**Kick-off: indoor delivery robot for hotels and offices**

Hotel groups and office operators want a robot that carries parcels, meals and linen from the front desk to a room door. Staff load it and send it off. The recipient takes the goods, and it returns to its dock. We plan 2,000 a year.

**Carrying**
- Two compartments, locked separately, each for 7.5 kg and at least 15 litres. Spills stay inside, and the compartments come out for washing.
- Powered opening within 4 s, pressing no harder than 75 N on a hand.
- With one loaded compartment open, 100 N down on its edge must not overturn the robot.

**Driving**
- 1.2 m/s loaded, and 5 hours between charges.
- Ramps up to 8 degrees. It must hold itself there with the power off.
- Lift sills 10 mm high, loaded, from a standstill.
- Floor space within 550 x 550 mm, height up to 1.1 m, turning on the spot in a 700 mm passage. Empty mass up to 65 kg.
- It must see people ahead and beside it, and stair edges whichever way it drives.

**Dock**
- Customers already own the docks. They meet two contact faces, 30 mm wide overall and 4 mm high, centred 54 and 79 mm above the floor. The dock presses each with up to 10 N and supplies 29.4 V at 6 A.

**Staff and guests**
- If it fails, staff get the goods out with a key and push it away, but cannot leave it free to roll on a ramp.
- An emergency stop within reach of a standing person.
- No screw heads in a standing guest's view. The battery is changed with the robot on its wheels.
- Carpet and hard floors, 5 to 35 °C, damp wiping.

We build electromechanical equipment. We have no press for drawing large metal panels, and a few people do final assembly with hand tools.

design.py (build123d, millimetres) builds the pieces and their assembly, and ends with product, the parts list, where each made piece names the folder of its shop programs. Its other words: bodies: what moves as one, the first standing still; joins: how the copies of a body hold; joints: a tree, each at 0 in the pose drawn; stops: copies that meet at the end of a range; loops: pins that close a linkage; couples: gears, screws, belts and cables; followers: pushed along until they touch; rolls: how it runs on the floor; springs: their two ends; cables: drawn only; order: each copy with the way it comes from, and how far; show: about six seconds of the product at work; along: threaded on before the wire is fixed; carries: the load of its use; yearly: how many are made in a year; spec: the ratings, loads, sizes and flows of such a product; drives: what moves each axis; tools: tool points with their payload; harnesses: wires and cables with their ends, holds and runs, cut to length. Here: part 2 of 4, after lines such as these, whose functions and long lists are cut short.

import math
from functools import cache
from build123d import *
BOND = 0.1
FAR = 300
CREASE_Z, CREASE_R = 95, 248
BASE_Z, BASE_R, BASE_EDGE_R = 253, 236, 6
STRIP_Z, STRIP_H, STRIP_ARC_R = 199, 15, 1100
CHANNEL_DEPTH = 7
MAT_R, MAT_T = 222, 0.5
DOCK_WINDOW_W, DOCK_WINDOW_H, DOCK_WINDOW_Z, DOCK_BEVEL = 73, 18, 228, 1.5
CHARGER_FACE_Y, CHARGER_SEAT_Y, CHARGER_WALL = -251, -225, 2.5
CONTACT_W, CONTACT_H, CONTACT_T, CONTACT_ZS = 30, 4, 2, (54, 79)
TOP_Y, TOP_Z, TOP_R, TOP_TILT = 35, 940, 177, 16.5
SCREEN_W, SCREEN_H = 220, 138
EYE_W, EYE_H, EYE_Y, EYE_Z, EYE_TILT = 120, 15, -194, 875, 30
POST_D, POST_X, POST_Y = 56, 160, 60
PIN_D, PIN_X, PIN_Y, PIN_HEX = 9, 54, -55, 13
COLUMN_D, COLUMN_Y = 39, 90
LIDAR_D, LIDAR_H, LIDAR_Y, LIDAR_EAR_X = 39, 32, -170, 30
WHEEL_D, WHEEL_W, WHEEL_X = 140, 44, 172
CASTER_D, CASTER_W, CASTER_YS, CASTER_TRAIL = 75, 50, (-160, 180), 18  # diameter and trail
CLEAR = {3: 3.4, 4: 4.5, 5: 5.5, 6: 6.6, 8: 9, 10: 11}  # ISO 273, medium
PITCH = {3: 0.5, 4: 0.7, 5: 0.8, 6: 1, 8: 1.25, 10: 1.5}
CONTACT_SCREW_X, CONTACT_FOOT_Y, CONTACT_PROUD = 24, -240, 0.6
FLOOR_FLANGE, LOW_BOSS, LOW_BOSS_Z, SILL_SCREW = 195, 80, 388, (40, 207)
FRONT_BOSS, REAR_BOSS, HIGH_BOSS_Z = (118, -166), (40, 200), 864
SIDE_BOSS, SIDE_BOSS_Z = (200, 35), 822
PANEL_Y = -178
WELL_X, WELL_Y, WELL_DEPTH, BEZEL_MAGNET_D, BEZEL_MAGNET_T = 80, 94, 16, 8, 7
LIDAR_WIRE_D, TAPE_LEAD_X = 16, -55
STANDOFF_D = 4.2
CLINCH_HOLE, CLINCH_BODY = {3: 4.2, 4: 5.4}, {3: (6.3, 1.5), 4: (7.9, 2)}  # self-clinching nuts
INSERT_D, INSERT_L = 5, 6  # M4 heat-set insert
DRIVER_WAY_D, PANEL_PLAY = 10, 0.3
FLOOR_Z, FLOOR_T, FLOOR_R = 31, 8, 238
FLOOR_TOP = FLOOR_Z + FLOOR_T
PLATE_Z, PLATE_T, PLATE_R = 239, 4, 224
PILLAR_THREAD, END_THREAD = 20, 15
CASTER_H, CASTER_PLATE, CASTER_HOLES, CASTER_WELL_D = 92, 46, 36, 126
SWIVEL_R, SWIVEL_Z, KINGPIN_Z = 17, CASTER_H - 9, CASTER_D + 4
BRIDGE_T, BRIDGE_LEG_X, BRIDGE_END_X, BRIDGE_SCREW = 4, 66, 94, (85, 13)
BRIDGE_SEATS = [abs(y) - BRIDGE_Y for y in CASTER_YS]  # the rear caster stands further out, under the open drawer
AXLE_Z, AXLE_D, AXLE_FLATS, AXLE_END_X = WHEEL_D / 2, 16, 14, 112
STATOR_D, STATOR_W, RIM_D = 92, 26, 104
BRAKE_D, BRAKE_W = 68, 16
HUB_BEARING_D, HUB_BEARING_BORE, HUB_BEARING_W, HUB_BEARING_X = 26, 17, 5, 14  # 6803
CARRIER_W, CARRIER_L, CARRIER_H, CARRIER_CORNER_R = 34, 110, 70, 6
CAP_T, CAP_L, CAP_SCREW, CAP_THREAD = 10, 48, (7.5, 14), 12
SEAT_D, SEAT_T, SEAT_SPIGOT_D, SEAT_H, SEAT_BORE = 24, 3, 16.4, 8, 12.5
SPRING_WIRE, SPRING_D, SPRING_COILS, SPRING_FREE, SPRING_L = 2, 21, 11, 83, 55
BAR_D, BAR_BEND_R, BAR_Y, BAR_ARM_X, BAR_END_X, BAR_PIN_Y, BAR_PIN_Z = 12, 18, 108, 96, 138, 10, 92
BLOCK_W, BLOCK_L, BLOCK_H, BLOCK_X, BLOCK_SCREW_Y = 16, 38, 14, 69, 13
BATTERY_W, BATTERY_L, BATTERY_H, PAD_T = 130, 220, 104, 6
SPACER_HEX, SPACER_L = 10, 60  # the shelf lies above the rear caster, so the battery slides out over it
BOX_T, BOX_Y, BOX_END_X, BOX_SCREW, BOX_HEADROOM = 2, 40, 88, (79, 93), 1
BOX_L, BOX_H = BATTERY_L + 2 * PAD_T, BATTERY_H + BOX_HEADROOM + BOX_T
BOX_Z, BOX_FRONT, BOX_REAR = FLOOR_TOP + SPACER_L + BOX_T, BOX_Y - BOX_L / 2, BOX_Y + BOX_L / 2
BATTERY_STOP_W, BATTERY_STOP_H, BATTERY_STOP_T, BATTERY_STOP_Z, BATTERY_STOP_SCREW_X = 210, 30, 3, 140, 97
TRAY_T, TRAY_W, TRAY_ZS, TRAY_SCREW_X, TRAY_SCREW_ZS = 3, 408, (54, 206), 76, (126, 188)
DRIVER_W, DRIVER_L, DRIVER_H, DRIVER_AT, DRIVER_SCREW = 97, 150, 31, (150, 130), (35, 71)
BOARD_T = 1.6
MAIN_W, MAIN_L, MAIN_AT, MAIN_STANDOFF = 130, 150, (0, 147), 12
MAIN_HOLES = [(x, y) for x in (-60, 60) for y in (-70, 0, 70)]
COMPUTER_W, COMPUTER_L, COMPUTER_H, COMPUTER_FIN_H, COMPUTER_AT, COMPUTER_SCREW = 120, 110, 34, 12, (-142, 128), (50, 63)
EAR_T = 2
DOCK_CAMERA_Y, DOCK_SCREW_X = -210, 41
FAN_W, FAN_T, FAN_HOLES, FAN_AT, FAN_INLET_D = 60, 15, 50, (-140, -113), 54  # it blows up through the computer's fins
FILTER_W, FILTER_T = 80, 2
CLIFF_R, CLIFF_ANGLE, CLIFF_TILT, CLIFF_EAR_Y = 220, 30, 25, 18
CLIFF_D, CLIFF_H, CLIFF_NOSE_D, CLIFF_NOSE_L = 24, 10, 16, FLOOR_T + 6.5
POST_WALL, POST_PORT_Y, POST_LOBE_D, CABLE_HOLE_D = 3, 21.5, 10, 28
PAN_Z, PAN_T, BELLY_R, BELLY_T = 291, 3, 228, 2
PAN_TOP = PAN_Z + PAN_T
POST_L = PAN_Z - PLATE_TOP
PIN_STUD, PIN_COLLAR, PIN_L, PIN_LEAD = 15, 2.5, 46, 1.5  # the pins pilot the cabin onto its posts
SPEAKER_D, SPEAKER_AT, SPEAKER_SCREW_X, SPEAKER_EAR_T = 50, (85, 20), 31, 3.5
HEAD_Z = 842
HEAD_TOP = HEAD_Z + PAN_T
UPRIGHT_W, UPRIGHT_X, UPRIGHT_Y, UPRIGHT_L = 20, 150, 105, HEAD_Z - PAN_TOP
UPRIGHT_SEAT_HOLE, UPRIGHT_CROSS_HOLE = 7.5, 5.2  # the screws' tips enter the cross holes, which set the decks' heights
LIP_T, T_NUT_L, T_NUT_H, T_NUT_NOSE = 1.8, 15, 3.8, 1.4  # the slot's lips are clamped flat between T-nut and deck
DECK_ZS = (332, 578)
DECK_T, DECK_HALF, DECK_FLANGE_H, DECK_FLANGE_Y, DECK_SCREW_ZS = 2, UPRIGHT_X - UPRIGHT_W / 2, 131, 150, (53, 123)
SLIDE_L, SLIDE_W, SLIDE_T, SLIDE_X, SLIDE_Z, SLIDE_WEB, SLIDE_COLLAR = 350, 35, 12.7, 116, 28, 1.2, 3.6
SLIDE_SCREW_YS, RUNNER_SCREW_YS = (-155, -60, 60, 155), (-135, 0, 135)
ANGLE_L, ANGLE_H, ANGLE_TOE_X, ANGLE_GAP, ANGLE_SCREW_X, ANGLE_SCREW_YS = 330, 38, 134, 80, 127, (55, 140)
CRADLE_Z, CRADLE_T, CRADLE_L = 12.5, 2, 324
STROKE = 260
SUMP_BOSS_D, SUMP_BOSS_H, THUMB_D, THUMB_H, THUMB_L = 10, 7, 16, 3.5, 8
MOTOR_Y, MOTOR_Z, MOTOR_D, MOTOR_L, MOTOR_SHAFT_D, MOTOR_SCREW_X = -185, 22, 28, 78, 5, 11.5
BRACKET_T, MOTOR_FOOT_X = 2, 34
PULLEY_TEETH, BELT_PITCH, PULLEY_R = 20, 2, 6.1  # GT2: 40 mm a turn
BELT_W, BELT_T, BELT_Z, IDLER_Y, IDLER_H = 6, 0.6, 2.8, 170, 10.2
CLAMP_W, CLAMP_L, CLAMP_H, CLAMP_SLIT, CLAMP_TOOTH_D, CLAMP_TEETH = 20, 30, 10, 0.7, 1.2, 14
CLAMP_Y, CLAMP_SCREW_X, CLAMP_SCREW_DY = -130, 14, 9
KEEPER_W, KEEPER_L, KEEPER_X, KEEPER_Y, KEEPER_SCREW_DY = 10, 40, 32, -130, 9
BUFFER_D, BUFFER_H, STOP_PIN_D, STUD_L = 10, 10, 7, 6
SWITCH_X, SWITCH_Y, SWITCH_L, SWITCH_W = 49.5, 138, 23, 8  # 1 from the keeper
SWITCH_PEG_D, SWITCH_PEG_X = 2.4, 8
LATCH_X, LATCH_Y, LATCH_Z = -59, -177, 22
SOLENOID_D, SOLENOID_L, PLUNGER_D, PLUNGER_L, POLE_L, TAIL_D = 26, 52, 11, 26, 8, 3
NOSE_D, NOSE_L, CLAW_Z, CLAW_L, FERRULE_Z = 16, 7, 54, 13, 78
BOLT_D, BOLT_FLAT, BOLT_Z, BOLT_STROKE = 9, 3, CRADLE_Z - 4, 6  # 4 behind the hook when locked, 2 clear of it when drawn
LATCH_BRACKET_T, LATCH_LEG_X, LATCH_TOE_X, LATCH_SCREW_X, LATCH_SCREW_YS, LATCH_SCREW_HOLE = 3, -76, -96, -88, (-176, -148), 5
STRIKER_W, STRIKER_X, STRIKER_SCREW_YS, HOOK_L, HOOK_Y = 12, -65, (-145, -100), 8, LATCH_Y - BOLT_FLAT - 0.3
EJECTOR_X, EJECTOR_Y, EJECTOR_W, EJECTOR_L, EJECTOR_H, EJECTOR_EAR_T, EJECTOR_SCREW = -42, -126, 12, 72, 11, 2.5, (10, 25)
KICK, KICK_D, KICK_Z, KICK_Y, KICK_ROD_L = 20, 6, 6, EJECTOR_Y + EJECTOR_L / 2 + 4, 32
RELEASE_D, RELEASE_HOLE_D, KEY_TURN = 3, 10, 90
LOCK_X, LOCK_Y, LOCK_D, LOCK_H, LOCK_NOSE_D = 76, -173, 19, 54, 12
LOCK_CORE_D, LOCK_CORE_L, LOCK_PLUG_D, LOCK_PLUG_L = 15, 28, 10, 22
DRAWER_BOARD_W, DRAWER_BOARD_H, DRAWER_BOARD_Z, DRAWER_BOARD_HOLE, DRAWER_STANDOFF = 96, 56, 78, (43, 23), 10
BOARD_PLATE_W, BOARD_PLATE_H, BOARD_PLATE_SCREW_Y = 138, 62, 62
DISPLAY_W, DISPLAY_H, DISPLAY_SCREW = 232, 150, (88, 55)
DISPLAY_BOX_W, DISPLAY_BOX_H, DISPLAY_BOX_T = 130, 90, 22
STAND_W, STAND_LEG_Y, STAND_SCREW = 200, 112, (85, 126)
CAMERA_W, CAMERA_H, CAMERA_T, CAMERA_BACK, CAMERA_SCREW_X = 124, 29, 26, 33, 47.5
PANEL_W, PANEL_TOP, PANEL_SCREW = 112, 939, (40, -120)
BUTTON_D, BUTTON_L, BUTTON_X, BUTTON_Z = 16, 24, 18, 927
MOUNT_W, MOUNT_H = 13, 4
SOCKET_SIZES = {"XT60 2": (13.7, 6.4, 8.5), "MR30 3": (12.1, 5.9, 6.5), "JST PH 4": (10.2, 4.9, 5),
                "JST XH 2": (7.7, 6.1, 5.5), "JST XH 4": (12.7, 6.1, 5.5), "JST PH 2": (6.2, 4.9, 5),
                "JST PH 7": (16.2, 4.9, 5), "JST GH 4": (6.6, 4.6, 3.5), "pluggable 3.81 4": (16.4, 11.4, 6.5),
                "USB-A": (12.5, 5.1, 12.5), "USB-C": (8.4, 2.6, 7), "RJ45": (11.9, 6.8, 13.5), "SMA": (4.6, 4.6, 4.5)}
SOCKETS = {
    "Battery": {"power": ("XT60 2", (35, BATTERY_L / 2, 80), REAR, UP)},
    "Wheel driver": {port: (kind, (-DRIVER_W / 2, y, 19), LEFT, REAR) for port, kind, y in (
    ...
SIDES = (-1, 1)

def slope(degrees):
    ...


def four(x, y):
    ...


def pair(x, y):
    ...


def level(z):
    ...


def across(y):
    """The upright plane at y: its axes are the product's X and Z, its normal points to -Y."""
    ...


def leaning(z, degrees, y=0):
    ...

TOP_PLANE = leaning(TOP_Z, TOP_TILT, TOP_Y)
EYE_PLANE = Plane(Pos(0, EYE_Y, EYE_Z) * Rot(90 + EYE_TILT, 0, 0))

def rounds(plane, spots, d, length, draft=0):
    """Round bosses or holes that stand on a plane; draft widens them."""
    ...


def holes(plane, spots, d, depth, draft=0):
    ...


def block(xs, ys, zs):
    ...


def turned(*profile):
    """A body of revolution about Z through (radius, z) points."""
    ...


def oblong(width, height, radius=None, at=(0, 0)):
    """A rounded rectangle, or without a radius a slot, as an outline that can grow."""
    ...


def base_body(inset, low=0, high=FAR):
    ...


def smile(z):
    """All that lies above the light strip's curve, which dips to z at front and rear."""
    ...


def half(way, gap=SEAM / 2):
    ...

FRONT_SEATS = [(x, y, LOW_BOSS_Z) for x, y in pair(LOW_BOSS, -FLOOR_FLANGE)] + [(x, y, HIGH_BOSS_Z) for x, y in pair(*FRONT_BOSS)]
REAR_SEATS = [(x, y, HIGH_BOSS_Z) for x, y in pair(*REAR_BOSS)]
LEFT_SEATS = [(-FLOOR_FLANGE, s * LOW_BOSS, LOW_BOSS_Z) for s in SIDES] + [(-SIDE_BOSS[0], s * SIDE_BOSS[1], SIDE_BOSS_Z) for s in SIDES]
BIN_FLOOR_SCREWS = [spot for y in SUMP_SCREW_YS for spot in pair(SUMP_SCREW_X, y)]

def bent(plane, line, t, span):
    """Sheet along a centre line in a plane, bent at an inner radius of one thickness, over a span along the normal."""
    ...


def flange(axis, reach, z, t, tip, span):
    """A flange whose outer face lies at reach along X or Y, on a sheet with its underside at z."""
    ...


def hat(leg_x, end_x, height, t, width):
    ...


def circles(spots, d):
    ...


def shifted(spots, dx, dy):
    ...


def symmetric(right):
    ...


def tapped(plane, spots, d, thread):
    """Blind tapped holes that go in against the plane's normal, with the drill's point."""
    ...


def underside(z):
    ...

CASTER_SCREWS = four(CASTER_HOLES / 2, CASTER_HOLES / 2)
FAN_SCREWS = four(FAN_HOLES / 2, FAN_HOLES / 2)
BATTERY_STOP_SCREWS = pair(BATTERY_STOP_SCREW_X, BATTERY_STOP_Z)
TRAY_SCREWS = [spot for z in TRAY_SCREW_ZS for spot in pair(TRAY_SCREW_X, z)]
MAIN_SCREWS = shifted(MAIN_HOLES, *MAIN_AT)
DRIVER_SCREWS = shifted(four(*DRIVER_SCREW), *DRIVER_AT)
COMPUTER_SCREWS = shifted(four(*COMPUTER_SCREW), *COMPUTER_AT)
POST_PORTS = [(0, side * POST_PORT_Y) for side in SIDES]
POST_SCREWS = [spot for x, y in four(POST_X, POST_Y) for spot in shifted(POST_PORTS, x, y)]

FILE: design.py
def make_axle_cap():
    """It bears on the axle's flat alone, clear of the carrier; its screws are tightened to 8 N m."""
    with BuildPart() as part:
        with BuildSketch():
            RectangleRounded(CARRIER_W, CAP_L, 5)
            circles(four(*CAP_SCREW), CLEAR[6])
        extrude(amount=CAP_T)
    return part.part


def make_spring_seat():
    bore, spigot = SEAT_BORE / 2, SEAT_SPIGOT_D / 2
    with BuildPart() as part:
        add(turned((bore, 0), (SEAT_D / 2, 0), (SEAT_D / 2, SEAT_T), (spigot, SEAT_T), (spigot, SEAT_H - 1), (spigot - 1, SEAT_H),
                   (bore, SEAT_H)))
    return part.part


def ring(outer, bore, height):
    with BuildPart() as part:
        with BuildSketch():
            Circle(outer / 2)
            if bore:
                Circle(bore / 2, mode=Mode.SUBTRACT)
        extrude(amount=height)
    return part.part


def make_spring():
    return ring(SPRING_D, SPRING_D - 2 * SPRING_WIRE, SPRING_L)


def make_caster_bridge():
    front, rear = BRIDGE_SEATS
    height, width = CASTER_H + BRIDGE_T - FLOOR_TOP, CASTER_PLATE + rear - front + 4
    with BuildPart() as part:
        with Locations((0, (front + rear) / 2)):
            add(hat(BRIDGE_LEG_X, BRIDGE_END_X, height, BRIDGE_T, width))
        # The feet stop short of pillars and spacers; the deck has holes for the front and for the rear caster
        add([block((-FAR, FAR), (side * CASTER_PLATE / 2, side * width), (0, 3 * BRIDGE_T)) for side in SIDES], mode=Mode.SUBTRACT)
        holes(Plane.XY, four(*BRIDGE_SCREW) + shifted(CASTER_SCREWS, 0, front) + shifted(CASTER_SCREWS, 0, rear), CLEAR[5], height)
    return part.part


def make_battery_shelf():
    with BuildPart() as part:
        with BuildSketch():
            RectangleRounded(2 * BOX_END_X, BOX_L - 4 * BOX_T, 6)
            circles(four(*BOX_SCREW), CLEAR[6])
        extrude(amount=BOX_T)
    return part.part


def make_battery_box():
    leg, end = BATTERY_W / 2 + BOX_T, (BOX_L - BOX_T) / 2
    # Two ears carry the electronics tray, which closes the front, and two the battery stop
    ears = ((-1, TRAY_SCREW_X + 8, TRAY_SCREW_ZS), (1, BATTERY_STOP_W / 2, (BATTERY_STOP_Z - 5, BATTERY_STOP_Z + 5)))
    with BuildPart() as part:
        add(hat(leg, BOX_END_X, BOX_H, BOX_T, BOX_L - 6 * BOX_T))
        add([bent(Plane.XY, [(side * leg, way * (end - 10)), (side * leg, way * end), (side * tip, way * end)], BOX_T,
                  (low - BOX_Z - 10, high - BOX_Z + 10)) for way, tip, (low, high) in ears for side in SIDES])
        holes(Plane.XY, four(*BOX_SCREW), CLEAR[6] + 0.4, BOX_T)
        holes(across(-BOX_L / 2), shifted(TRAY_SCREWS, 0, -BOX_Z), CLINCH_HOLE[4], -BOX_T)
        holes(across(BOX_L / 2), shifted(BATTERY_STOP_SCREWS, 0, -BOX_Z), CLINCH_HOLE[4], BOX_T)
    return part.part


def make_battery_stop():
    with BuildPart() as part:
        with BuildSketch():
            RectangleRounded(BATTERY_STOP_W, BATTERY_STOP_H, 5)
            circles(pair(BATTERY_STOP_SCREW_X, 0), CLEAR[5])
        extrude(amount=BATTERY_STOP_T)
    return part.part


def make_electronics_tray():
    (low, high), top = TRAY_ZS, MAIN_AT[1] + MAIN_L / 2 + 2
    with BuildPart() as part:
        with BuildSketch() as plan:
            Polygon(*symmetric([(TRAY_W / 2, low), (TRAY_W / 2, high), (MAIN_W / 2 + 2, high), (MAIN_W / 2 + 2, top)]), align=None)
            fillet(plan.vertices(), 5)
            circles(TRAY_SCREWS, CLEAR[5])
            circles(MAIN_SCREWS, STANDOFF_D)
            circles(DRIVER_SCREWS, CLINCH_HOLE[3])
            circles(COMPUTER_SCREWS, CLINCH_HOLE[4])
        extrude(amount=TRAY_T)
    return part.part


def bare_board(width, length, spots):
    with BuildPart() as part:
        with BuildSketch():
            Rectangle(width, length)
            circles(spots, 3.2)
        extrude(amount=BOARD_T)
    return part.part


def make_main_board():
    return bare_board(MAIN_W, MAIN_L, MAIN_HOLES)


def make_drawer_board():
    return bare_board(DRAWER_BOARD_W, DRAWER_BOARD_H, four(*DRAWER_BOARD_HOLE))


CONTACT_RISE = CONTACT_FOOT_Y - CHARGER_FACE_Y + CONTACT_PROUD + CONTACT_T
CONTACT_TAB_X = CONTACT_SCREW_X + 13


def make_contact():
    with BuildPart() as part:
        add(hat((CONTACT_W - CONTACT_T) / 2, CONTACT_SCREW_X, CONTACT_RISE, CONTACT_T, CONTACT_H))
        # Two feet and a solder tab
        with BuildSketch():
            with Locations(*pair(CONTACT_SCREW_X, 0)):
                RectangleRounded(10, 9, 1.5)
            with Locations((CONTACT_TAB_X - 5, 0)):
                RectangleRounded(10, 4.8, 0.8)
        extrude(amount=CONTACT_T)
        holes(Plane.XY, pair(CONTACT_SCREW_X, 0), CLEAR[3], CONTACT_T)
    return part.part


# ---------------------------------------------------------------- the lidar gap
def make_deck_mat():
    with BuildPart() as part:
        with BuildSketch():
            Circle(MAT_R)
            circles(four(POST_X, POST_Y), POST_D + 1)
            circles([(0, COLUMN_Y)], COLUMN_D + 1)
            circles(pair(PIN_X, PIN_Y), PIN_HEX + 3)
            with Locations((0, LIDAR_Y)):
                Circle(LIDAR_D / 2 + 0.5, mode=Mode.SUBTRACT)
                SlotCenterToCenter(2 * LIDAR_EAR_X, 10, mode=Mode.SUBTRACT)
        extrude(amount=MAT_T)
    return part.part


def post_section():
    with BuildSketch() as sketch:
        Circle(POST_D / 2)
        Circle(POST_D / 2 - POST_WALL, mode=Mode.SUBTRACT)
        with Locations(*POST_PORTS):
            Circle(POST_LOBE_D / 2)
        fillet(sketch.vertices().filter_by(lambda v: abs(v.Y) > POST_PORT_Y + 1), 1.5)
    return sketch.sketch


def make_post():
    with BuildPart() as part:
        extrude(post_section(), POST_L)
        for end in (level(POST_L), underside(0)):
            tapped(end, POST_PORTS, 5, CAP_THREAD)
    return part.part


def make_pin():
    with BuildPart() as part:
        with BuildSketch():
            RegularPolygon(PIN_HEX / 2, 6, major_radius=False)
        extrude(amount=PIN_COLLAR)
        add(turned((0, -PIN_STUD), (1.5, -PIN_STUD), (2, 0.5 - PIN_STUD), (2, 0), (PIN_D / 2, 0), (PIN_D / 2, PIN_L - PIN_LEAD),
                   (PIN_D / 2 - PIN_LEAD, PIN_L), (0, PIN_L)))
    return part.part


# ---------------------------------------------------------------- cabin frame
UPRIGHTS = four(UPRIGHT_X, UPRIGHT_Y)
STAND_SCREWS = shifted(four(*STAND_SCREW), 0, TOP_Y)
SPEAKER_SCREWS = shifted(pair(SPEAKER_SCREW_X, 0), *SPEAKER_AT)


def speaker_grille():
    """The speaker sounds down into the lidar's gap."""
    with Locations(SPEAKER_AT), GridLocations(0, 9, 1, 4):
        SlotOverall(32, 5, mode=Mode.SUBTRACT)


def seat_holes(seats, way):
    add([hole for seat in seats for hole in rounds(Plane(seat, z_dir=way), [(0, 0)], CLEAR[4] + 0.5, -PAN_T)], mode=Mode.SUBTRACT)


RIGHT_SEATS = [(-x, y, z) for x, y, z in LEFT_SEATS]
SHELL_SEATS = ((LEFT_SEATS, (-1, 0, 0)), (RIGHT_SEATS, (1, 0, 0)), (REAR_SEATS, (0, 1, 0)), (FRONT_SEATS, (0, -1, 0)))


def make_cabin_floor():
    edge, wide, tall = FLOOR_FLANGE - 3 * PAN_T, LOW_BOSS + 12, LOW_BOSS_Z + 10
    sill_x, sill_y = SILL_SCREW
    with BuildPart() as part:
        with BuildSketch(level(PAN_Z)):
            Polygon(*symmetric([(wide, -edge), (168, -122), (edge, -wide), (edge, wide), (168, 122), (sill_x + 14, sill_y + 9)]), align=None)
            circles(four(POST_X, POST_Y), CABLE_HOLE_D)
            circles(UPRIGHTS, UPRIGHT_SEAT_HOLE)
            circles(POST_SCREWS, CLEAR[5])
            circles(pair(PIN_X, PIN_Y), PIN_D + 0.5)
            circles(SPEAKER_SCREWS, CLINCH_HOLE[3])
            circles(pair(*SILL_SCREW), CLINCH_HOLE[4])
            speaker_grille()
        extrude(amount=PAN_T)
        add([flange("X", side * FLOOR_FLANGE, PAN_Z, PAN_T, tall, (-wide, wide)) for side in SIDES])
        add(flange("Y", -FLOOR_FLANGE, PAN_Z, PAN_T, tall, (-wide, wide)))
        for plane in (Plane.XZ, Plane.YZ):
            with BuildSketch(plane), Locations((0, tall)):
                RectangleRounded(110, 144, 12)
            extrude(amount=FAR, both=True, mode=Mode.SUBTRACT)
        for seats, way in SHELL_SEATS:
            seat_holes(seats, way)
    return part.part


def make_belly_cover():
    with BuildPart() as part:
        with BuildSketch():
            Circle(BELLY_R)
            circles(four(POST_X, POST_Y), POST_D + 2)
            circles([(0, COLUMN_Y)], COLUMN_D + 2)
            circles(UPRIGHTS + pair(PIN_X, PIN_Y) + SPEAKER_SCREWS + pair(*SILL_SCREW), PIN_D + 4)
            speaker_grille()
        extrude(amount=BELLY_T)
    return part.part


def upright_section():
    """The 20 x 20 profile with slots of 6."""
    with BuildSketch() as sketch:
        RectangleRounded(UPRIGHT_W, UPRIGHT_W, 1.5)
        with PolarLocations(0, 4):
            Polygon(*symmetric([(2.5, 3.9), (5.5, 6.9), (5.5, 8.2), (3.1, 8.2), (3.1, 11)]), align=None, mode=Mode.SUBTRACT)
        Circle((6 - PITCH[6]) / 2, mode=Mode.SUBTRACT)
    return sketch.sketch


CROSS_HOLE_ZS = [deck + z - PAN_TOP for deck in DECK_ZS for z in DECK_SCREW_ZS]
LOCKS = pair(-LOCK_X, LOCK_Y)


def make_upright():
    with BuildPart() as part:
        extrude(upright_section(), UPRIGHT_L)
        for end in (level(UPRIGHT_L), underside(0)):
            holes(end, [(0, 0)], 6, -END_THREAD)
        holes(Plane.YZ.offset(-UPRIGHT_W / 2), [(0, z) for z in CROSS_HOLE_ZS], UPRIGHT_CROSS_HOLE, UPRIGHT_W)
    return part.part


def make_head_deck():
    (front_x, front_y), (rear_x, rear_y), (side_x, side_y) = FRONT_BOSS, REAR_BOSS, SIDE_BOSS
    back, ear = 3 * PAN_T, 14
    with BuildPart() as part:
        with BuildSketch(level(HEAD_Z)):
            Polygon(*symmetric([(front_x + ear, front_y + back), (168, -120), (side_x - back, -70), (side_x - back, 70), (168, 120),
                                (rear_x + ear, rear_y - back)]), align=None)
            circles(four(POST_X, POST_Y), CABLE_HOLE_D)
            with Locations(*shifted(LOCKS, 0, 9)):
                RectangleRounded(26, 40, 8)
            circles(LOCKS, LOCK_NOSE_D + PANEL_PLAY)
            circles(UPRIGHTS, UPRIGHT_SEAT_HOLE)
            circles(STAND_SCREWS + pair(*PANEL_SCREW), CLINCH_HOLE[4])
        extrude(amount=PAN_T)
        for side in SIDES:
            add(flange("X", side * side_x, HEAD_Z, PAN_T, SIDE_BOSS_Z - 10, (-side_y - ear, side_y + ear)))
            add(flange("Y", front_y, HEAD_Z, PAN_T, HIGH_BOSS_Z + 8, (side * front_x - ear, side * front_x + ear)))
        add(flange("Y", rear_y, HEAD_Z, PAN_T, HIGH_BOSS_Z + 8, (-rear_x - ear, rear_x + ear)))
        for seats, way in SHELL_SEATS:
            seat_holes(seats, way)
    return part.part


# ---------------------------------------------------------------- drawer decks
ANGLE_SCREWS = [spot for y in ANGLE_SCREW_YS for spot in four(ANGLE_SCREW_X, y)]
SLIDE_SCREWS = [(y, SLIDE_Z) for y in SLIDE_SCREW_YS]
RUNNER_SCREWS = [(y, SLIDE_Z) for y in RUNNER_SCREW_YS]
CLAMP_SCREWS = [(CLAMP_SCREW_X, CLAMP_Y + side * CLAMP_SCREW_DY) for side in SIDES]
KEEPER_SCREWS = [(KEEPER_X, KEEPER_Y + side * KEEPER_SCREW_DY) for side in SIDES]
BUFFERS = [(KEEPER_X, KEEPER_Y - (KEEPER_L + BUFFER_D) / 2), (KEEPER_X, KEEPER_Y + STROKE + (KEEPER_L + BUFFER_D) / 2)]
SWITCHES = [(SWITCH_X, side * SWITCH_Y) for side in SIDES]
LATCH_SCREWS = [(LATCH_SCREW_X, y) for y in LATCH_SCREW_YS]
STRIKER_SCREWS = [(STRIKER_X, y) for y in STRIKER_SCREW_YS]
EJECTOR_HOLES = [(EJECTOR_SCREW[0], side * EJECTOR_SCREW[1]) for side in SIDES]
EJECTOR_SCREWS = shifted(EJECTOR_HOLES, EJECTOR_X, EJECTOR_Y)
DECK_NUTS = ANGLE_SCREWS + LATCH_SCREWS + BUFFERS + pair(MOTOR_FOOT_X, MOTOR_Y) + [(0, IDLER_Y)]
DECK_SCREWS = [spot for z in DECK_SCREW_ZS for spot in pair(UPRIGHT_Y, z)]
BOARD_PLATE_SCREWS = pair(BOARD_PLATE_SCREW_Y, DRAWER_BOARD_Z + 10)
DRAWER_STANDOFFS = shifted(four(*DRAWER_BOARD_HOLE), 0, DRAWER_BOARD_Z)


def make_drawer_deck():
    edge, reach, shoulder = DECK_HALF - 3 * DECK_T, DECK_FLANGE_Y, UPRIGHT_Y + 12
    with BuildPart() as part:
        with BuildSketch() as plan:
            Polygon(*symmetric([(44, -202), (52, -189), (92, -189), (edge, -158), (edge, 156), (66, 196)]), align=None)
            fillet(plan.vertices(), 5)
            circles(DECK_NUTS, CLINCH_HOLE[4])
            circles(SWITCHES + EJECTOR_SCREWS, CLINCH_HOLE[3])
            circles(shifted(SWITCHES, SWITCH_PEG_X, 0), SWITCH_PEG_D + 0.1)
            circles(LOCKS[:1], RELEASE_HOLE_D)
        extrude(amount=-DECK_T)
        add([flange("X", side * DECK_HALF, -DECK_T, DECK_T, DECK_FLANGE_H, (-reach, reach)) for side in SIDES])
        outside = Plane.YZ.offset(DECK_HALF)
        with BuildSketch(outside):
            Polygon((reach, ANGLE_H), (reach, DECK_FLANGE_H), (shoulder, DECK_FLANGE_H), align=None)
            mirror(about=Plane.YZ)
        extrude(amount=-2 * DECK_HALF, mode=Mode.SUBTRACT)
        holes(outside, DECK_SCREWS, CLEAR[5], -2 * DECK_HALF)
        holes(outside, BOARD_PLATE_SCREWS, CLINCH_HOLE[4], -DECK_T)
        # The board comes out inward through this window, and then through the doorway
        with BuildSketch(outside), Locations((0, DRAWER_BOARD_Z)):
            RectangleRounded(DRAWER_BOARD_W + 6, DRAWER_BOARD_H + 4, 3)
        extrude(amount=-DECK_T, mode=Mode.SUBTRACT)
        # Ways for the driver to the side shells' screws, and for the harness to the board
        holes(outside, pair(LOW_BOSS, LOW_BOSS_Z - DECK_ZS[0]), 18, -2 * DECK_HALF)
        add(block((DECK_HALF - 10, DECK_HALF), (-16, 16), (-DECK_T, DRAWER_BOARD_Z)), mode=Mode.SUBTRACT)
    return part.part


def make_slide_angle():
    """It holds a slide on edge, close to the deck's flange."""
    mid = BRACKET_T / 2
    with BuildPart() as part:
        with BuildSketch(Plane.YZ.offset(SLIDE_X)), Locations((0, ANGLE_H)):
            RectangleRounded(ANGLE_L, ANGLE_H - CRADLE_Z, 4, align=(Align.CENTER, Align.MAX))
        extrude(amount=BRACKET_T)
        add([bent(Plane.XZ, [(SLIDE_X + mid, SLIDE_Z), (SLIDE_X + mid, mid), (ANGLE_TOE_X, mid)], BRACKET_T,
                  (side * ANGLE_GAP / 2, side * DECK_FLANGE_Y)) for side in SIDES])
        holes(Plane.YZ.offset(SLIDE_X), SLIDE_SCREWS, CLEAR[4], BRACKET_T)
        holes(Plane.XY, ANGLE_SCREWS, CLEAR[5], BRACKET_T)
    return part.part


def make_cradle():
    """It joins the two runners and carries keeper, striker and belt clamp, so the bin comes off alone."""
    side_x, mid = SLIDE_X - SLIDE_T - CRADLE_T / 2, CRADLE_Z + CRADLE_T / 2
    with BuildPart() as part:
        add(bent(Plane.XZ, symmetric([(side_x, ANGLE_H), (side_x, mid)]), CRADLE_T, (-CRADLE_L / 2, CRADLE_L / 2)))
        holes(Plane.YZ.offset(-SLIDE_X), RUNNER_SCREWS, CLINCH_HOLE[4], 2 * SLIDE_X)
        with BuildSketch(level(CRADLE_Z)):
            with Locations(*BIN_FLOOR_SCREWS, *CLAMP_SCREWS, *KEEPER_SCREWS, *STRIKER_SCREWS):
                Circle(CLEAR[4] / 2)
            with Locations(LATCH_SCREWS[1]):
                Circle(DRIVER_WAY_D / 2)
            # A finger steadies the belt clamp through this window
            with Locations((-25, CLAMP_Y + 5)):
                RectangleRounded(60, 50, 8)
        extrude(amount=CRADLE_T, mode=Mode.SUBTRACT)
    return part.part


def make_board_plate():
    with BuildPart() as part:
        with BuildSketch():
            with Locations((0, DRAWER_BOARD_Z)):
                RectangleRounded(BOARD_PLATE_W, BOARD_PLATE_H, 5)
            circles(DRAWER_STANDOFFS, STANDOFF_D)
            circles(BOARD_PLATE_SCREWS, CLEAR[4])
        extrude(amount=BRACKET_T)
    return part.part


def make_motor_bracket():
    with BuildPart() as part:
        add(hat(MOTOR_FOOT_X - 11, MOTOR_FOOT_X + 7, MOTOR_Z, BRACKET_T, MOTOR_D - 2))
        holes(level(MOTOR_Z), [(0, 0)], 12.3, -BRACKET_T)
        holes(level(MOTOR_Z), pair(MOTOR_SCREW_X, 0), CLEAR[3], -BRACKET_T)
        # The slots tension the belt
        with BuildSketch(), Locations(*pair(MOTOR_FOOT_X, 0)):
            SlotCenterToCenter(5, CLEAR[4], rotation=90)
        extrude(amount=BRACKET_T, mode=Mode.SUBTRACT)
    return part.part


BELT_MID = BELT_Z + BELT_W / 2
CLAMP_SLIT_TOP = BELT_Z + BELT_W + 0.3
CLAMP_GAPS = [(PULLEY_R - 0.2, (k - (CLAMP_TEETH - 1) / 2) * BELT_PITCH) for k in range(CLAMP_TEETH)]


def make_belt_clamp():
    """It is pushed down over the belt: the back lies in the slit, and the GT2 teeth in the gaps beside it."""
    with BuildPart() as part:
        with BuildSketch(level(CRADLE_Z)):
            Rectangle(CLAMP_W, CLAMP_L, align=(Align.MIN, Align.CENTER))
            circles(shifted(CLAMP_SCREWS, 0, -CLAMP_Y), 4)
        extrude(amount=-CLAMP_H)
        add(block((PULLEY_R, PULLEY_R + CLAMP_SLIT), (-CLAMP_L, CLAMP_L), (0, CLAMP_SLIT_TOP)), mode=Mode.SUBTRACT)
        holes(Plane.XY, CLAMP_GAPS, CLAMP_TOOTH_D, CLAMP_SLIT_TOP)
    return part.part


def make_keeper():
    """It meets a buffer at each end of the stroke, where an end switch senses it."""
    with BuildPart() as part:
        with BuildSketch():
            Rectangle(KEEPER_W, KEEPER_L)
            circles([(0, side * KEEPER_SCREW_DY) for side in SIDES], 4)
        extrude(amount=KEEPER_W)
    return part.part


def make_striker():
    """Its hook lifts the bevelled bolt as the drawer shuts, and its lug cocks the ejector."""
    back, inside, tip, lug = STRIKER_X - STRIKER_W / 2, STRIKER_X + STRIKER_W / 2, LATCH_X + BOLT_D / 2 + 1, EJECTOR_X + KICK_D
    throat, front, mouth, end = LATCH_X - BOLT_D / 2 - 1, HOOK_Y - HOOK_L, HOOK_Y + BOLT_D + 1, KICK_Y + STRIKER_W
    with BuildPart() as part:
        with BuildSketch() as plan:
            Polygon((back, front), (tip, front), (tip, HOOK_Y), (throat, HOOK_Y), (throat, mouth), (inside, mouth + HOOK_L), (inside, KICK_Y),
                    (lug, KICK_Y), (lug, end), (back, end), align=None)
            fillet(plan.vertices(), 1)
            circles(STRIKER_SCREWS, 4)
        extrude(amount=KEEPER_W)
    return part.part


def make_latch_bracket():
    t, width, heel = LATCH_BRACKET_T, SOLENOID_D - 2, LATCH_LEG_X - 2 * LATCH_BRACKET_T
    line = [(LATCH_TOE_X, t / 2), (LATCH_LEG_X, t / 2), (LATCH_LEG_X, LATCH_Z - t / 2), (LATCH_X + SOLENOID_D / 2, LATCH_Z - t / 2)]
    with BuildPart() as part:
        add(bent(across(LATCH_Y), line, t, (-width / 2, width / 2)))
        # The foot runs on under the cradle
        add(block((LATCH_TOE_X, heel), (LATCH_Y, LATCH_SCREW_YS[1] + 7), (0, t)))
        chamfer(part.edges().filter_by(Axis.Z).group_by(Axis.X)[0], 4)
        holes(level(LATCH_Z), [(LATCH_X, LATCH_Y)], NOSE_D + PANEL_PLAY, -t)
        # Wide holes let the bolt be set to the shut drawer's hook
        holes(Plane.XY, LATCH_SCREWS, LATCH_SCREW_HOLE, t)
    return part.part


# ---------------------------------------------------------------- head brackets
def height_on(plane, y):
    return plane.origin.Z - (y - plane.origin.Y) * plane.z_dir.Y / plane.z_dir.Z

def make_screen_stand():
    top, foot, toe = TOP_PLANE.offset(-WELL_DEPTH), HEAD_TOP + BRACKET_T / 2, STAND_SCREW[1] + 8
    knees = [(side * STAND_LEG_Y, height_on(top.offset(-BRACKET_T / 2), TOP_Y + side * STAND_LEG_Y)) for side in SIDES]
    line = shifted([(-toe, foot), (-STAND_LEG_Y, foot), *knees, (STAND_LEG_Y, foot), (toe, foot)], TOP_Y, 0)
    with BuildPart() as part:
        add(bent(Plane.YZ, line, BRACKET_T, (-STAND_W / 2, STAND_W / 2)))
        with BuildSketch(top):
            RectangleRounded(DISPLAY_BOX_W + 6, DISPLAY_BOX_H + 6, 5)
        extrude(amount=-BRACKET_T, mode=Mode.SUBTRACT)
        with BuildSketch(across(TOP_Y + 10 - STAND_LEG_Y)), Locations((0, HEAD_TOP)):
            RectangleRounded(PANEL_W + 24, 190, 10)
        extrude(amount=50, mode=Mode.SUBTRACT)
        holes(top, four(*DISPLAY_SCREW), CLEAR[3], -BRACKET_T)
        holes(top, four(WELL_X, WELL_Y), CLINCH_HOLE[4], -BRACKET_T)
        holes(level(HEAD_TOP), STAND_SCREWS, CLEAR[4], BRACKET_T)
    return part.part


def make_camera_bracket():
    seat, foot, panel = EYE_PLANE.offset(-CAMERA_BACK), HEAD_TOP + BRACKET_T / 2, PANEL_Y + BRACKET_T / 2
    knee = height_on(seat.offset(-BRACKET_T / 2), panel)
    heel = panel + (knee - foot) * slope(EYE_TILT)
    with BuildPart() as part:
        add(bent(Plane.YZ, [(PANEL_SCREW[1] + 10, foot), (heel, foot), (panel, knee), (panel, PANEL_TOP)], BRACKET_T,
                 (-PANEL_W / 2, PANEL_W / 2)))
        chamfer(part.edges().filter_by(Axis.Y).group_by(Axis.Z)[-1], 10)
        with BuildSketch(seat):
            RectangleRounded(20, 14, 3)
        extrude(amount=-BRACKET_T, mode=Mode.SUBTRACT)
        holes(seat, pair(CAMERA_SCREW_X, 0), CLEAR[4], -BRACKET_T)
        holes(level(HEAD_TOP), pair(*PANEL_SCREW), CLEAR[4], BRACKET_T)
        holes(across(PANEL_Y), pair(BUTTON_X, BUTTON_Z), BUTTON_D + PANEL_PLAY, -BRACKET_T)
    return part.part


# ---------------------------------------------------------------- bought units
def along_x(shape):
    return shape.rotate(Axis.Y, 90)


BRAKE_SEAT = Plane.YZ.offset(STATOR_W / 2 + 0.8 - BRAKE_W).location


def make_hub_stator():
    end = AXLE_END_X - WHEEL_X
    with BuildPart() as part:
        add(rounds(Plane.YZ.offset(end), [(0, 0)], AXLE_D, -end))
        for d, reach in ((HUB_BEARING_BORE, HUB_BEARING_X + HUB_BEARING_W), (HUB_BEARING_BORE + 2, HUB_BEARING_X)):
            add(rounds(Plane.YZ.offset(-reach), [(0, 0)], d, 2 * reach))
        add(rounds(Plane.YZ.offset(-STATOR_W / 2), [(0, 0)], STATOR_D, STATOR_W))
        with Locations(BRAKE_SEAT):
            add(ring(BRAKE_D, HUB_BEARING_BORE + 2, BRAKE_W), mode=Mode.SUBTRACT)
        add([block((end, -WHEEL_W / 2 - 2), (-AXLE_D, AXLE_D), (side * AXLE_FLATS / 2, side * AXLE_D)) for side in SIDES], mode=Mode.SUBTRACT)
    return part.part


def make_hub_rotor():
    face, gap, room, seat, shoulder = WHEEL_W / 2 - 1, STATOR_D / 2 + 0.5, STATOR_W / 2 + 1, HUB_BEARING_D / 2, HUB_BEARING_X + HUB_BEARING_W
    inside = [(seat - 1, shoulder + 0.5), (seat - 1, shoulder), (seat, shoulder), (seat, room), (gap, room)]
    lip = AXLE_D / 2 + 0.2
    with BuildPart() as part:
        add(along_x(turned((lip, -face), (RIM_D / 2, -face), (RIM_D / 2, face), (0, face), (0, shoulder + 0.5),
                           *inside, *[(r, -x) for r, x in reversed(inside)], (lip, -shoulder - 0.5))))
    return part.part


def make_tyre():
    with BuildPart() as part:
        with BuildSketch():
            with BuildLine():
                tread = ThreePointArc((-WHEEL_W / 2, RIM_D / 2), (0, WHEEL_D / 2), (WHEEL_W / 2, RIM_D / 2))
                Line(tread @ 1, tread @ 0)
            make_face()
        revolve(axis=Axis.X)
    return part.part


def kingpin(play):
    low, high = KINGPIN_Z - play, KINGPIN_Z + 2 + play
    return turned((0, low), (9 + play, low), (9 + play, high), (6 + play, high), (6 + play, SWIVEL_Z), (0, SWIVEL_Z))


def make_caster_plate():
    with BuildPart() as part:
        with BuildSketch(level(CASTER_H)):
            RectangleRounded(CASTER_PLATE, CASTER_PLATE, 4)
            circles(CASTER_SCREWS, 5)
        extrude(amount=-5)
        add([kingpin(0), turned((0, SWIVEL_Z), (SWIVEL_R, SWIVEL_Z), (SWIVEL_R, CASTER_H - 7), (13, CASTER_H - 5), (0, CASTER_H - 5))])
    return part.part


def make_caster_fork():
    hub, crown, play = (-CASTER_TRAIL, CASTER_D / 2), CASTER_D + 1, 0.05
    with BuildPart() as part:
        add(rounds(level(crown), [(0, 0)], 2 * SWIVEL_R, SWIVEL_Z - play - crown))
        add(kingpin(play), mode=Mode.SUBTRACT)
        with BuildSketch(Plane.YZ):
            Polygon((hub[0] - 11, hub[1] + 4), (hub[0] + 9, hub[1] - 7), (16, crown + 1), (-16, crown + 1), align=None)
            with Locations(hub):
                Circle(12)
            circles([hub], 8.06)
        extrude(amount=1.5, both=True)
    return part.part


def make_caster_wheels():
    tread, side = CASTER_D / 2, CASTER_W / 2
    right = [(4, 1.7), (tread - 2, 1.7), (tread, 3.7), (tread, side - 8), (tread - 1.5, side - 3.5), (tread - 4, side - 1), (tread - 7, side),
             (tread - 10, side), (tread - 12, side - 2), (0, side - 2)]
    with BuildPart() as part:
        add(along_x(turned(*[(r, -x) for r, x in reversed(right)], *right)))
    return part.part


def case(width, length, height, radius=3, z=0):
    """The housing of a bought unit."""
    return Solid.extrude(oblong(width, length, radius)(0).face().moved(Pos(0, 0, z)), (0, 0, height))


def sockets(name):
    for kind, at, out, row in SOCKETS[name].values():
        width, height, depth = SOCKET_SIZES[kind]
        add(case(width, height, -depth, 0.3).moved(Plane(at, x_dir=row, z_dir=out).location), mode=Mode.SUBTRACT)


def grommet(hole, t=PLATE_T):
    r = hole / 2
    with BuildPart() as part:
        add(turned((r - 1.2, 1), (r - 0.6, 1.5), (r + 1, 1.5), (r + 1, 0), (1.025 * r, 0), (1.025 * r, -t), (r + 0.8, -t),
                   (r - 0.5, -t - 2), (r - 1.2, -t - 2)))
    return part.part


def make_riser_grommet():
    return grommet(CABLE_HOLE_D)


def make_lidar_grommet():
    return grommet(LIDAR_WIRE_D)


def make_release_grommet():
    return grommet(RELEASE_HOLE_D, DECK_T)


def make_tie_mount():
    with BuildPart() as part:
        add([case(MOUNT_W, MOUNT_W, 1.2, 1.5), case(8, 8, MOUNT_H, 1)])
        with BuildSketch(level(1.2)), PolarLocations(0, 2, angular_range=180):
            Rectangle(MOUNT_W, 4)
        extrude(amount=1.6, mode=Mode.SUBTRACT)
    return part.part


def make_battery():
    with BuildPart() as part:
        add(case(BATTERY_W, BATTERY_L, BATTERY_H, 6))
        sockets("Battery")
    return part.part


def make_battery_pad():
    with BuildPart() as part:
        add(case(110, BATTERY_STOP_H - 5, PAD_T))
    return part.part


def make_shelf_spacer():
    with BuildPart() as part:
        with BuildSketch():
            RegularPolygon(SPACER_HEX / 2, 6, major_radius=False)
        extrude(amount=SPACER_L)
        add(rounds(Plane.XY, [(0, 0)], 6, -FLOOR_T))
        holes(level(SPACER_L), [(0, 0)], 6, -END_THREAD)
    return part.part


def make_bar_block():
    with BuildPart() as part:
        add(case(BLOCK_W, BLOCK_L, BLOCK_H))
        holes(Plane.YZ.offset(-BLOCK_W / 2), [(0, 0)], BAR_D + 0.1, BLOCK_W)
        holes(Plane.XY, [(0, side * BLOCK_SCREW_Y) for side in SIDES], CLEAR[5], BLOCK_H)
    return part.part


def make_wheel_driver():
    with BuildPart() as part:
        add([case(DRIVER_W, DRIVER_L, 3), case(DRIVER_W, DRIVER_L - 18, DRIVER_H)])
        with BuildSketch(level(DRIVER_H)), GridLocations(9, 0, 9, 1):
            Rectangle(5, DRIVER_L)
        extrude(amount=-4, mode=Mode.SUBTRACT)
        holes(Plane.XY, four(*DRIVER_SCREW), CLEAR[3], 3)
        sockets("Wheel driver")
    return part.part


def make_computer():
    with BuildPart() as part:
        add([case(COMPUTER_W, 2 * COMPUTER_SCREW[1] + 12, EAR_T), case(COMPUTER_W, COMPUTER_L, COMPUTER_H)])
        with BuildSketch(level(COMPUTER_H)), GridLocations(8, 0, 14, 1):
            Rectangle(5.5, COMPUTER_L)
        extrude(amount=-COMPUTER_FIN_H, mode=Mode.SUBTRACT)
        holes(Plane.XY, four(*COMPUTER_SCREW), CLEAR[4], EAR_T)
        sockets("Computer")
    return part.part


def make_dock_camera():
    with BuildPart() as part:
        add([case(70, 22, -21), case(2 * DOCK_SCREW_X + 9, 10, -EAR_T)])
        holes(Plane.XY, pair(DOCK_SCREW_X, 0), CLEAR[3], -EAR_T)
        holes(across(-11), pair(20, DOCK_WINDOW_Z - PLATE_Z), 9, -1)
    return part.part


def make_lidar():
    with BuildPart() as part:
        with BuildSketch():
            Circle(LIDAR_D / 2)
        extrude(amount=LIDAR_H)
        fillet(part.edges().sort_by(Axis.Z)[-1], 1)
        with BuildSketch():
            SlotCenterToCenter(2 * LIDAR_EAR_X, 9)
            circles(pair(LIDAR_EAR_X, 0), CLEAR[3])
        extrude(amount=2)
        sockets("Lidar")
    return part.part


def make_fan():
    with BuildPart() as part:
        with BuildSketch():
            RectangleRounded(FAN_W, FAN_W, 4)
            Circle(FAN_W / 2 - 2, mode=Mode.SUBTRACT)
            Circle(13)
            with PolarLocations(20, 7):
                Rectangle(18, 3, rotation=15)
            circles(FAN_SCREWS, CLEAR[4])
        extrude(amount=FAN_T)
    return part.part


def make_fan_filter():
    with BuildPart() as part:
        with BuildSketch():
            RectangleRounded(FILTER_W, FILTER_W, 4)
            # The frame without its mesh
            with GridLocations(11, 11, 5, 5):
                Rectangle(10, 10, mode=Mode.SUBTRACT)
        extrude(amount=FILTER_T)
    return part.part


def make_cliff_sensor():
    window = Plane(Pos(0, CLIFF_NOSE_D / 2 - 2, -FLOOR_T) * Rot(-90 - CLIFF_TILT, 0, 0))
    with BuildPart() as part:
        add(rounds(Plane.XY, [(0, 0)], CLIFF_NOSE_D, -CLIFF_NOSE_L))
        split(bisect_by=window, keep=Keep.BOTTOM)
        add(rounds(Plane.XY, [(0, 0)], CLIFF_D, CLIFF_H))
        with BuildSketch():
            with Locations((0, -CLIFF_EAR_Y / 2)):
                SlotCenterToCenter(CLIFF_EAR_Y, 10, rotation=90)
            circles([(0, -CLIFF_EAR_Y)], CLEAR[4])
        extrude(amount=EAR_T)
        sockets("Cliff sensor")
    return part.part


def make_light_tape():
    with BuildPart() as part:
        add(base_body(CHANNEL_DEPTH - 1.6, CREASE_Z, BASE_Z) & half(-1, 15))
        add(base_body(CHANNEL_DEPTH - BOND), mode=Mode.SUBTRACT)
        add(smile(STRIP_Z + 3), mode=Mode.INTERSECT)
        add(smile(STRIP_Z + STRIP_H - 2), mode=Mode.SUBTRACT)
    return part.part


def make_stop_button():
    with BuildPart() as part:
        add(turned((0, -32), (11, -32), (11, 0), (12.5, 0), (12.5, 2), (8, 2), (8, 7), (12.5, 7), (12.5, 12), (10.5, 14.5), (6, 15.6), (0, 16)))
        sockets("Emergency stop button")
    return part.part


def make_service_button():
    with BuildPart() as part:
        add(turned((0, -BUTTON_L), (BUTTON_D / 2, -BUTTON_L), (BUTTON_D / 2, 0), (9, 0), (9, 1), (8, 1.8), (6, 1.8), (6, 2.8), (0, 2.8)))
    return part.part


def keyway(z):
    add(block((-0.8, 0.8), (-3.5, 3.5), (z, z - 16)), mode=Mode.SUBTRACT)


def make_key_switch():
    with BuildPart() as part:
        add(turned((0, -BUTTON_L), (BUTTON_D / 2, -BUTTON_L), (BUTTON_D / 2, 0), (9, 0), (9, 1.8), (8, 2.8), (0, 2.8)))
        keyway(2.8)
    return part.part


def panel_nut(d):
    with BuildPart() as part:
        with BuildSketch():
            RegularPolygon(d / 2 + 2, 6, major_radius=False)
            Circle(d / 2, mode=Mode.SUBTRACT)
        extrude(amount=-3)
    return part.part


def runner_section(play):
    with BuildSketch() as sketch:
        with Locations((0, (SLIDE_T + 4) / 2)):
            Rectangle(24 + 2 * play, SLIDE_T - 4)
        with Locations(*pair(12.5, 7)):
            Circle(2 + play)
    return sketch.sketch


def make_slide_rail():
    with BuildPart() as part:
        with BuildSketch(Plane.XZ):
            Rectangle(SLIDE_W, SLIDE_T - 1.7, align=(Align.CENTER, Align.MIN))
            with Locations((0, SLIDE_WEB)):
                Rectangle(26, SLIDE_T, align=(Align.CENTER, Align.MIN), mode=Mode.SUBTRACT)
            add(runner_section(0.04), mode=Mode.SUBTRACT)
        extrude(amount=SLIDE_L / 2, both=True)
        add(rounds(Plane.XY, [(0, y) for y in SLIDE_SCREW_YS], 6, SLIDE_COLLAR))
        holes(Plane.XY, [(0, y) for y in SLIDE_SCREW_YS], 4, SLIDE_COLLAR)
        holes(Plane.XY, [(0, y) for y in RUNNER_SCREW_YS], 10, SLIDE_WEB)
    return part.part


def make_slide_runner():
    with BuildPart() as part:
        with BuildSketch(Plane.XZ):
            add(runner_section(0))
            Rectangle(19, 2 * (SLIDE_T - SLIDE_WEB), mode=Mode.SUBTRACT)
        extrude(amount=SLIDE_L / 2, both=True)
        holes(Plane.XY, [(0, y) for y in RUNNER_SCREW_YS], CLEAR[4], SLIDE_T)
    return part.part


def make_gearmotor():
    bore, r = MOTOR_SHAFT_D / 2 + 0.02, MOTOR_D / 2
    with BuildPart() as part:
        add(turned((bore, -1.8), (6, -1.8), (6, 0), (r, 0), (r, 30), (r - 0.3, 30), (r - 0.3, 68), (r - 1, 68), (r - 1, MOTOR_L),
                   (0, MOTOR_L), (0, 14.1), (5.1, 14.1), (5.1, 9.9), (bore, 9.9)))
        holes(Plane.XY, pair(MOTOR_SCREW_X, 0), 3, 6)
    return part.part


SHAFT_FLAT, PULLEY_SCREW_Z = MOTOR_SHAFT_D / 2 - 0.5, 12.5


def make_motor_shaft():
    with BuildPart() as part:
        add(turned((0, 2 - MOTOR_Z), (MOTOR_SHAFT_D / 2, 2 - MOTOR_Z), (MOTOR_SHAFT_D / 2, 10), (5, 10), (5, 14), (0, 14)))
        add(block((-5, 5), (-SHAFT_FLAT, -5), (-MOTOR_Z, -4)), mode=Mode.SUBTRACT)
    return part.part


def pulley(top, bore):
    with BuildPart() as part:
        with BuildSketch(level(BELT_Z - 0.5)):
            Circle(PULLEY_R)
            with PolarLocations(PULLEY_R - 0.2, PULLEY_TEETH, 9):
                Circle(0.55, mode=Mode.SUBTRACT)
        extrude(amount=BELT_W + 1)
        add(rounds(level(BELT_Z - 0.5), [(0, 0)], 16, -1) + rounds(level(top), [(0, 0)], 16, BELT_Z + BELT_W + 0.5 - top))
        holes(Plane.XY, [(0, 0)], bore, top)
    return part.part


def make_drive_pulley():
    with BuildPart() as part:
        add(pulley(16, MOTOR_SHAFT_D))
        holes(Plane.XZ, [(0, PULLEY_SCREW_Z)], 3, 10)
    return part.part


def make_idler_pulley():
    with BuildPart() as part:
        add(pulley(IDLER_H - 0.4, 7.06))
        holes(level(3.9), [(0, 0)], 8.6, 3.2)
    return part.part


def stud_pin(height, *collar):
    """A steel pin with an M4 stud below and a hexagon socket above."""
    r = STOP_PIN_D / 2
    with BuildPart() as part:
        add(turned((0, -STUD_L), (2, -STUD_L), (2, 0), (r, 0), *collar, (r, height), (0, height)))
        with BuildSketch(level(height)):
            RegularPolygon(1.5, 6, major_radius=False)
        extrude(amount=-2.5, mode=Mode.SUBTRACT)
    return part.part


def make_idler_shaft():
    return stud_pin(IDLER_H, (3.5, 4), (4.2, 4), (4.2, 7), (3.5, 7))


def make_belt():
    with BuildPart() as part:
        # The belt's back without its teeth
        with BuildSketch(level(BELT_Z)), Locations((0, (MOTOR_Y + IDLER_Y) / 2)):
            SlotCenterToCenter(IDLER_Y - MOTOR_Y, 2 * (PULLEY_R + BELT_T), rotation=90)
            SlotCenterToCenter(IDLER_Y - MOTOR_Y, 2 * PULLEY_R, rotation=90, mode=Mode.SUBTRACT)
        extrude(amount=BELT_W)
    return part.part


def make_stop_pin():
    return stud_pin(BUFFER_H)


def make_end_switch():
    with BuildPart() as part:
        add([case(SWITCH_L, SWITCH_W, SWITCH_W, 1), *rounds(Plane.XY, [(SWITCH_PEG_X, 0)], SWITCH_PEG_D, -2)])
        holes(Plane.XY, [(0, 0)], CLEAR[3], SWITCH_W)
    return part.part


def bolt_nose(play, length):
    """The flat keeps the bevel toward the striker, and is the face that locks."""
    return rounds(Plane.XY, [(0, 0)], BOLT_D + 2 * play, -length)[0] - block((-BOLT_D, BOLT_D), (-BOLT_FLAT - play, -BOLT_D), (0, -length))


def plunger(play, length, tail_z):
    r, tail = PLUNGER_D / 2 + play, TAIL_D / 2 + play
    return turned((0, 0), (r, 0), (r, length), (tail, length + POLE_L), (tail, tail_z), (0, tail_z))


def make_latch_solenoid():
    nose, body = NOSE_D / 2, SOLENOID_D / 2
    with BuildPart() as part:
        add(turned((0, -NOSE_L), (nose, -NOSE_L), (nose, 0), (body, 0), (body, SOLENOID_L), (7, SOLENOID_L), (7, FERRULE_Z), (0, FERRULE_Z)))
        add([bolt_nose(0.05, NOSE_L), plunger(0.05, PLUNGER_L + BOLT_STROKE, CLAW_Z)], mode=Mode.SUBTRACT)
        holes(level(CLAW_Z), [(0, 0)], PLUNGER_D + 0.1, CLAW_L + BOLT_STROKE)
        holes(level(FERRULE_Z), [(0, 0)], RELEASE_D + 0.2, CLAW_Z - FERRULE_Z)
    return part.part


def make_latch_bolt():
    reach = LATCH_Z - BOLT_Z
    with BuildPart() as part:
        add(bolt_nose(0, reach))
        split(bisect_by=leaning(-reach, -40, 1 - BOLT_FLAT), keep=Keep.TOP)
        add([plunger(0, PLUNGER_L, CLAW_Z + 2), *rounds(level(CLAW_Z + 2), [(0, 0)], 2 * TAIL_D, 2)])
    return part.part


def make_release_claw():
    """The cable lifts the plunger's tail by it; under power the tail rises freely inside it."""
    with BuildPart() as part:
        add(rounds(level(CLAW_Z), [(0, 0)], PLUNGER_D, CLAW_L))
        holes(level(CLAW_Z), [(0, 0)], TAIL_D + 0.1, 2)
        holes(level(CLAW_Z + 2), [(0, 0)], 2 * TAIL_D + 0.1, 2 + BOLT_STROKE)
    return part.part


def make_ejector():
    tip = KICK_Y - EJECTOR_Y
    with BuildPart() as part:
        add(case(EJECTOR_W, EJECTOR_L, EJECTOR_H, 1))
        with Locations((EJECTOR_SCREW[0] / 2, 0)):
            add(case(EJECTOR_SCREW[0] + 8, EJECTOR_L - 12, EJECTOR_EAR_T, 2))
        holes(Plane.XY, EJECTOR_HOLES, CLEAR[3], EJECTOR_H)
        holes(across(tip), [(0, KICK_Z)], KICK_D + 0.1, KICK_ROD_L)
        holes(across(tip - KICK_ROD_L), [(0, KICK_Z)], KICK_D + 2.1, -3 - KICK)
    return part.part


def make_ejector_plunger():
    heel = across(KICK_Y - EJECTOR_Y - KICK_ROD_L)
    with BuildPart() as part:
        add(rounds(heel, [(0, KICK_Z)], KICK_D, -KICK_ROD_L) + rounds(heel, [(0, KICK_Z)], KICK_D + 2, -3))
        fillet(part.faces().sort_by(Axis.Y)[-1].edges(), 1)
    return part.part


def lock_barrel(d, length, lift=0):
    """A barrel that ends flush with the lock's face, with the collar that keeps it in."""
    seat = level(LOCK_H - length)
    return rounds(seat, [(0, 0)], d, length) + rounds(seat, [(0, 0)], d + 2, 3 + lift)


def make_release_lock():
    bore, nose, body = RELEASE_D / 2 + 0.1, LOCK_NOSE_D / 2, LOCK_D / 2
    with BuildPart() as part:
        add(turned((bore, -NOSE_L), (nose, -NOSE_L), (nose, 0), (body, 0), (body, LOCK_H - 1), (body - 1, LOCK_H), (bore, LOCK_H)))
        add(lock_barrel(LOCK_CORE_D + 0.1, LOCK_CORE_L, BOLT_STROKE), mode=Mode.SUBTRACT)
    return part.part


def make_lock_core():
    with BuildPart() as part:
        add(lock_barrel(LOCK_CORE_D, LOCK_CORE_L))
        add(lock_barrel(LOCK_PLUG_D + 0.1, LOCK_PLUG_L, 0.05), mode=Mode.SUBTRACT)
    return part.part


def make_lock_plug():
    with BuildPart() as part:
        # The plug without its tumblers and the catch that holds the core down
        add(lock_barrel(LOCK_PLUG_D, LOCK_PLUG_L))
        keyway(LOCK_H)
    return part.part


def make_t_nut():
    """For the slot of 6 in the 20 x 20 profile; its origin lies under the lips."""
    with BuildPart() as part:
        with BuildSketch(Plane.XZ):
            Polygon(*symmetric([(2.6, -T_NUT_H), (5.3, -1.1), (5.3, 0), (2.9, 0), (2.9, T_NUT_NOSE)]), align=None)
        extrude(amount=T_NUT_L / 2, both=True)
        holes(level(LIP_T), [(0, 0)], 5, -T_NUT_L)
    return part.part


def make_bin_insert():
    with BuildPart() as part:
        add(turned((2, -INSERT_L), (INSERT_D / 2, -INSERT_L), (INSERT_D / 2, 0), (2, 0)))
    return part.part


def make_bin_screw():
    with BuildPart() as part:
        with BuildSketch():
            Circle(THUMB_D / 2)
            with PolarLocations(THUMB_D / 2, 20):
                Circle(0.6, mode=Mode.SUBTRACT)
        extrude(amount=THUMB_H)
        add(rounds(Plane.XY, [(0, 0)], 4, -THUMB_L))
    return part.part


def make_screw_cap():
    """It is pushed over a tapping screw's head until it meets the crown."""
    (head, high), wall = HEADS["TAPPING"][3.9], 1.2
    grip = head / 2 - 0.1
    with BuildPart() as part:
        add(turned((grip, 0.2), (grip + wall, 0.2), (grip + wall, high), (grip, high + wall), (0, high + wall), (0, high), (grip, high)))
    return part.part


def make_display():
    with BuildPart() as part:
        add(case(SCREEN_W, SCREEN_H, -3, 1))
        add(case(DISPLAY_W, DISPLAY_H, WELL_DEPTH - 3, 2, -WELL_DEPTH))
        add(case(DISPLAY_BOX_W, DISPLAY_BOX_H, -DISPLAY_BOX_T, 3, -WELL_DEPTH))
        holes(level(-WELL_DEPTH), four(*DISPLAY_SCREW), 3, 6)
        sockets("Display")
    return part.part


def make_depth_camera():
    with BuildPart() as part:
        with BuildSketch():
            SlotOverall(CAMERA_W, CAMERA_H)
        extrude(amount=CAMERA_T)
        holes(Plane.XY, pair(CAMERA_SCREW_X, 0), 4, 8)
        holes(level(CAMERA_T), pair(CAMERA_SCREW_X, 0) + pair(12, 0), 10, -1)
        sockets("Depth camera")
    return part.part


def make_speaker():
    with BuildPart() as part:
        with BuildSketch():
            SlotCenterToCenter(2 * SPEAKER_SCREW_X, 10)
            circles(pair(SPEAKER_SCREW_X, 0), CLEAR[3])
        extrude(amount=SPEAKER_EAR_T)
        add(turned((0, 0), (SPEAKER_D / 2, 0), (SPEAKER_D / 2, 4), (15, 12), (15, 20), (0, 20)))
        add(turned((0, 0), (SPEAKER_D / 2 - 3, 0), (7, 7), (0, 5)), mode=Mode.SUBTRACT)
    return part.part


def make_aerial():
    with BuildPart() as part:
        add([case(16, 36, 8), case(6, 30, 44, 2.5)])
    return part.part


def clinch_nut(d):
    shank, (body, high) = CLINCH_HOLE[d], CLINCH_BODY[d]
    with BuildPart() as part:
        add(turned((d / 2, -0.9), (shank / 2, -0.9), (shank / 2, 0), (body / 2, 0), (body / 2, high), (d / 2, high)))
    return part.part


HEADS = {"ISO4762": {4: (7, 4), 5: (8.5, 5), 6: (10, 6), 10: (16, 10)},
         "ISO7380": {3: (5.7, 1.65), 4: (7.6, 2.2), 5: (9.5, 2.75), 6: (10.5, 3.3), 10: (17.5, 5.5)},
         "ISO7045": {3: (5.6, 2.4)}, "TAPPING": {2.9: (5.5, 2.4), 3.9: (7.4, 3.2)}, "ISO10642": {4: (9, 2.5)}}
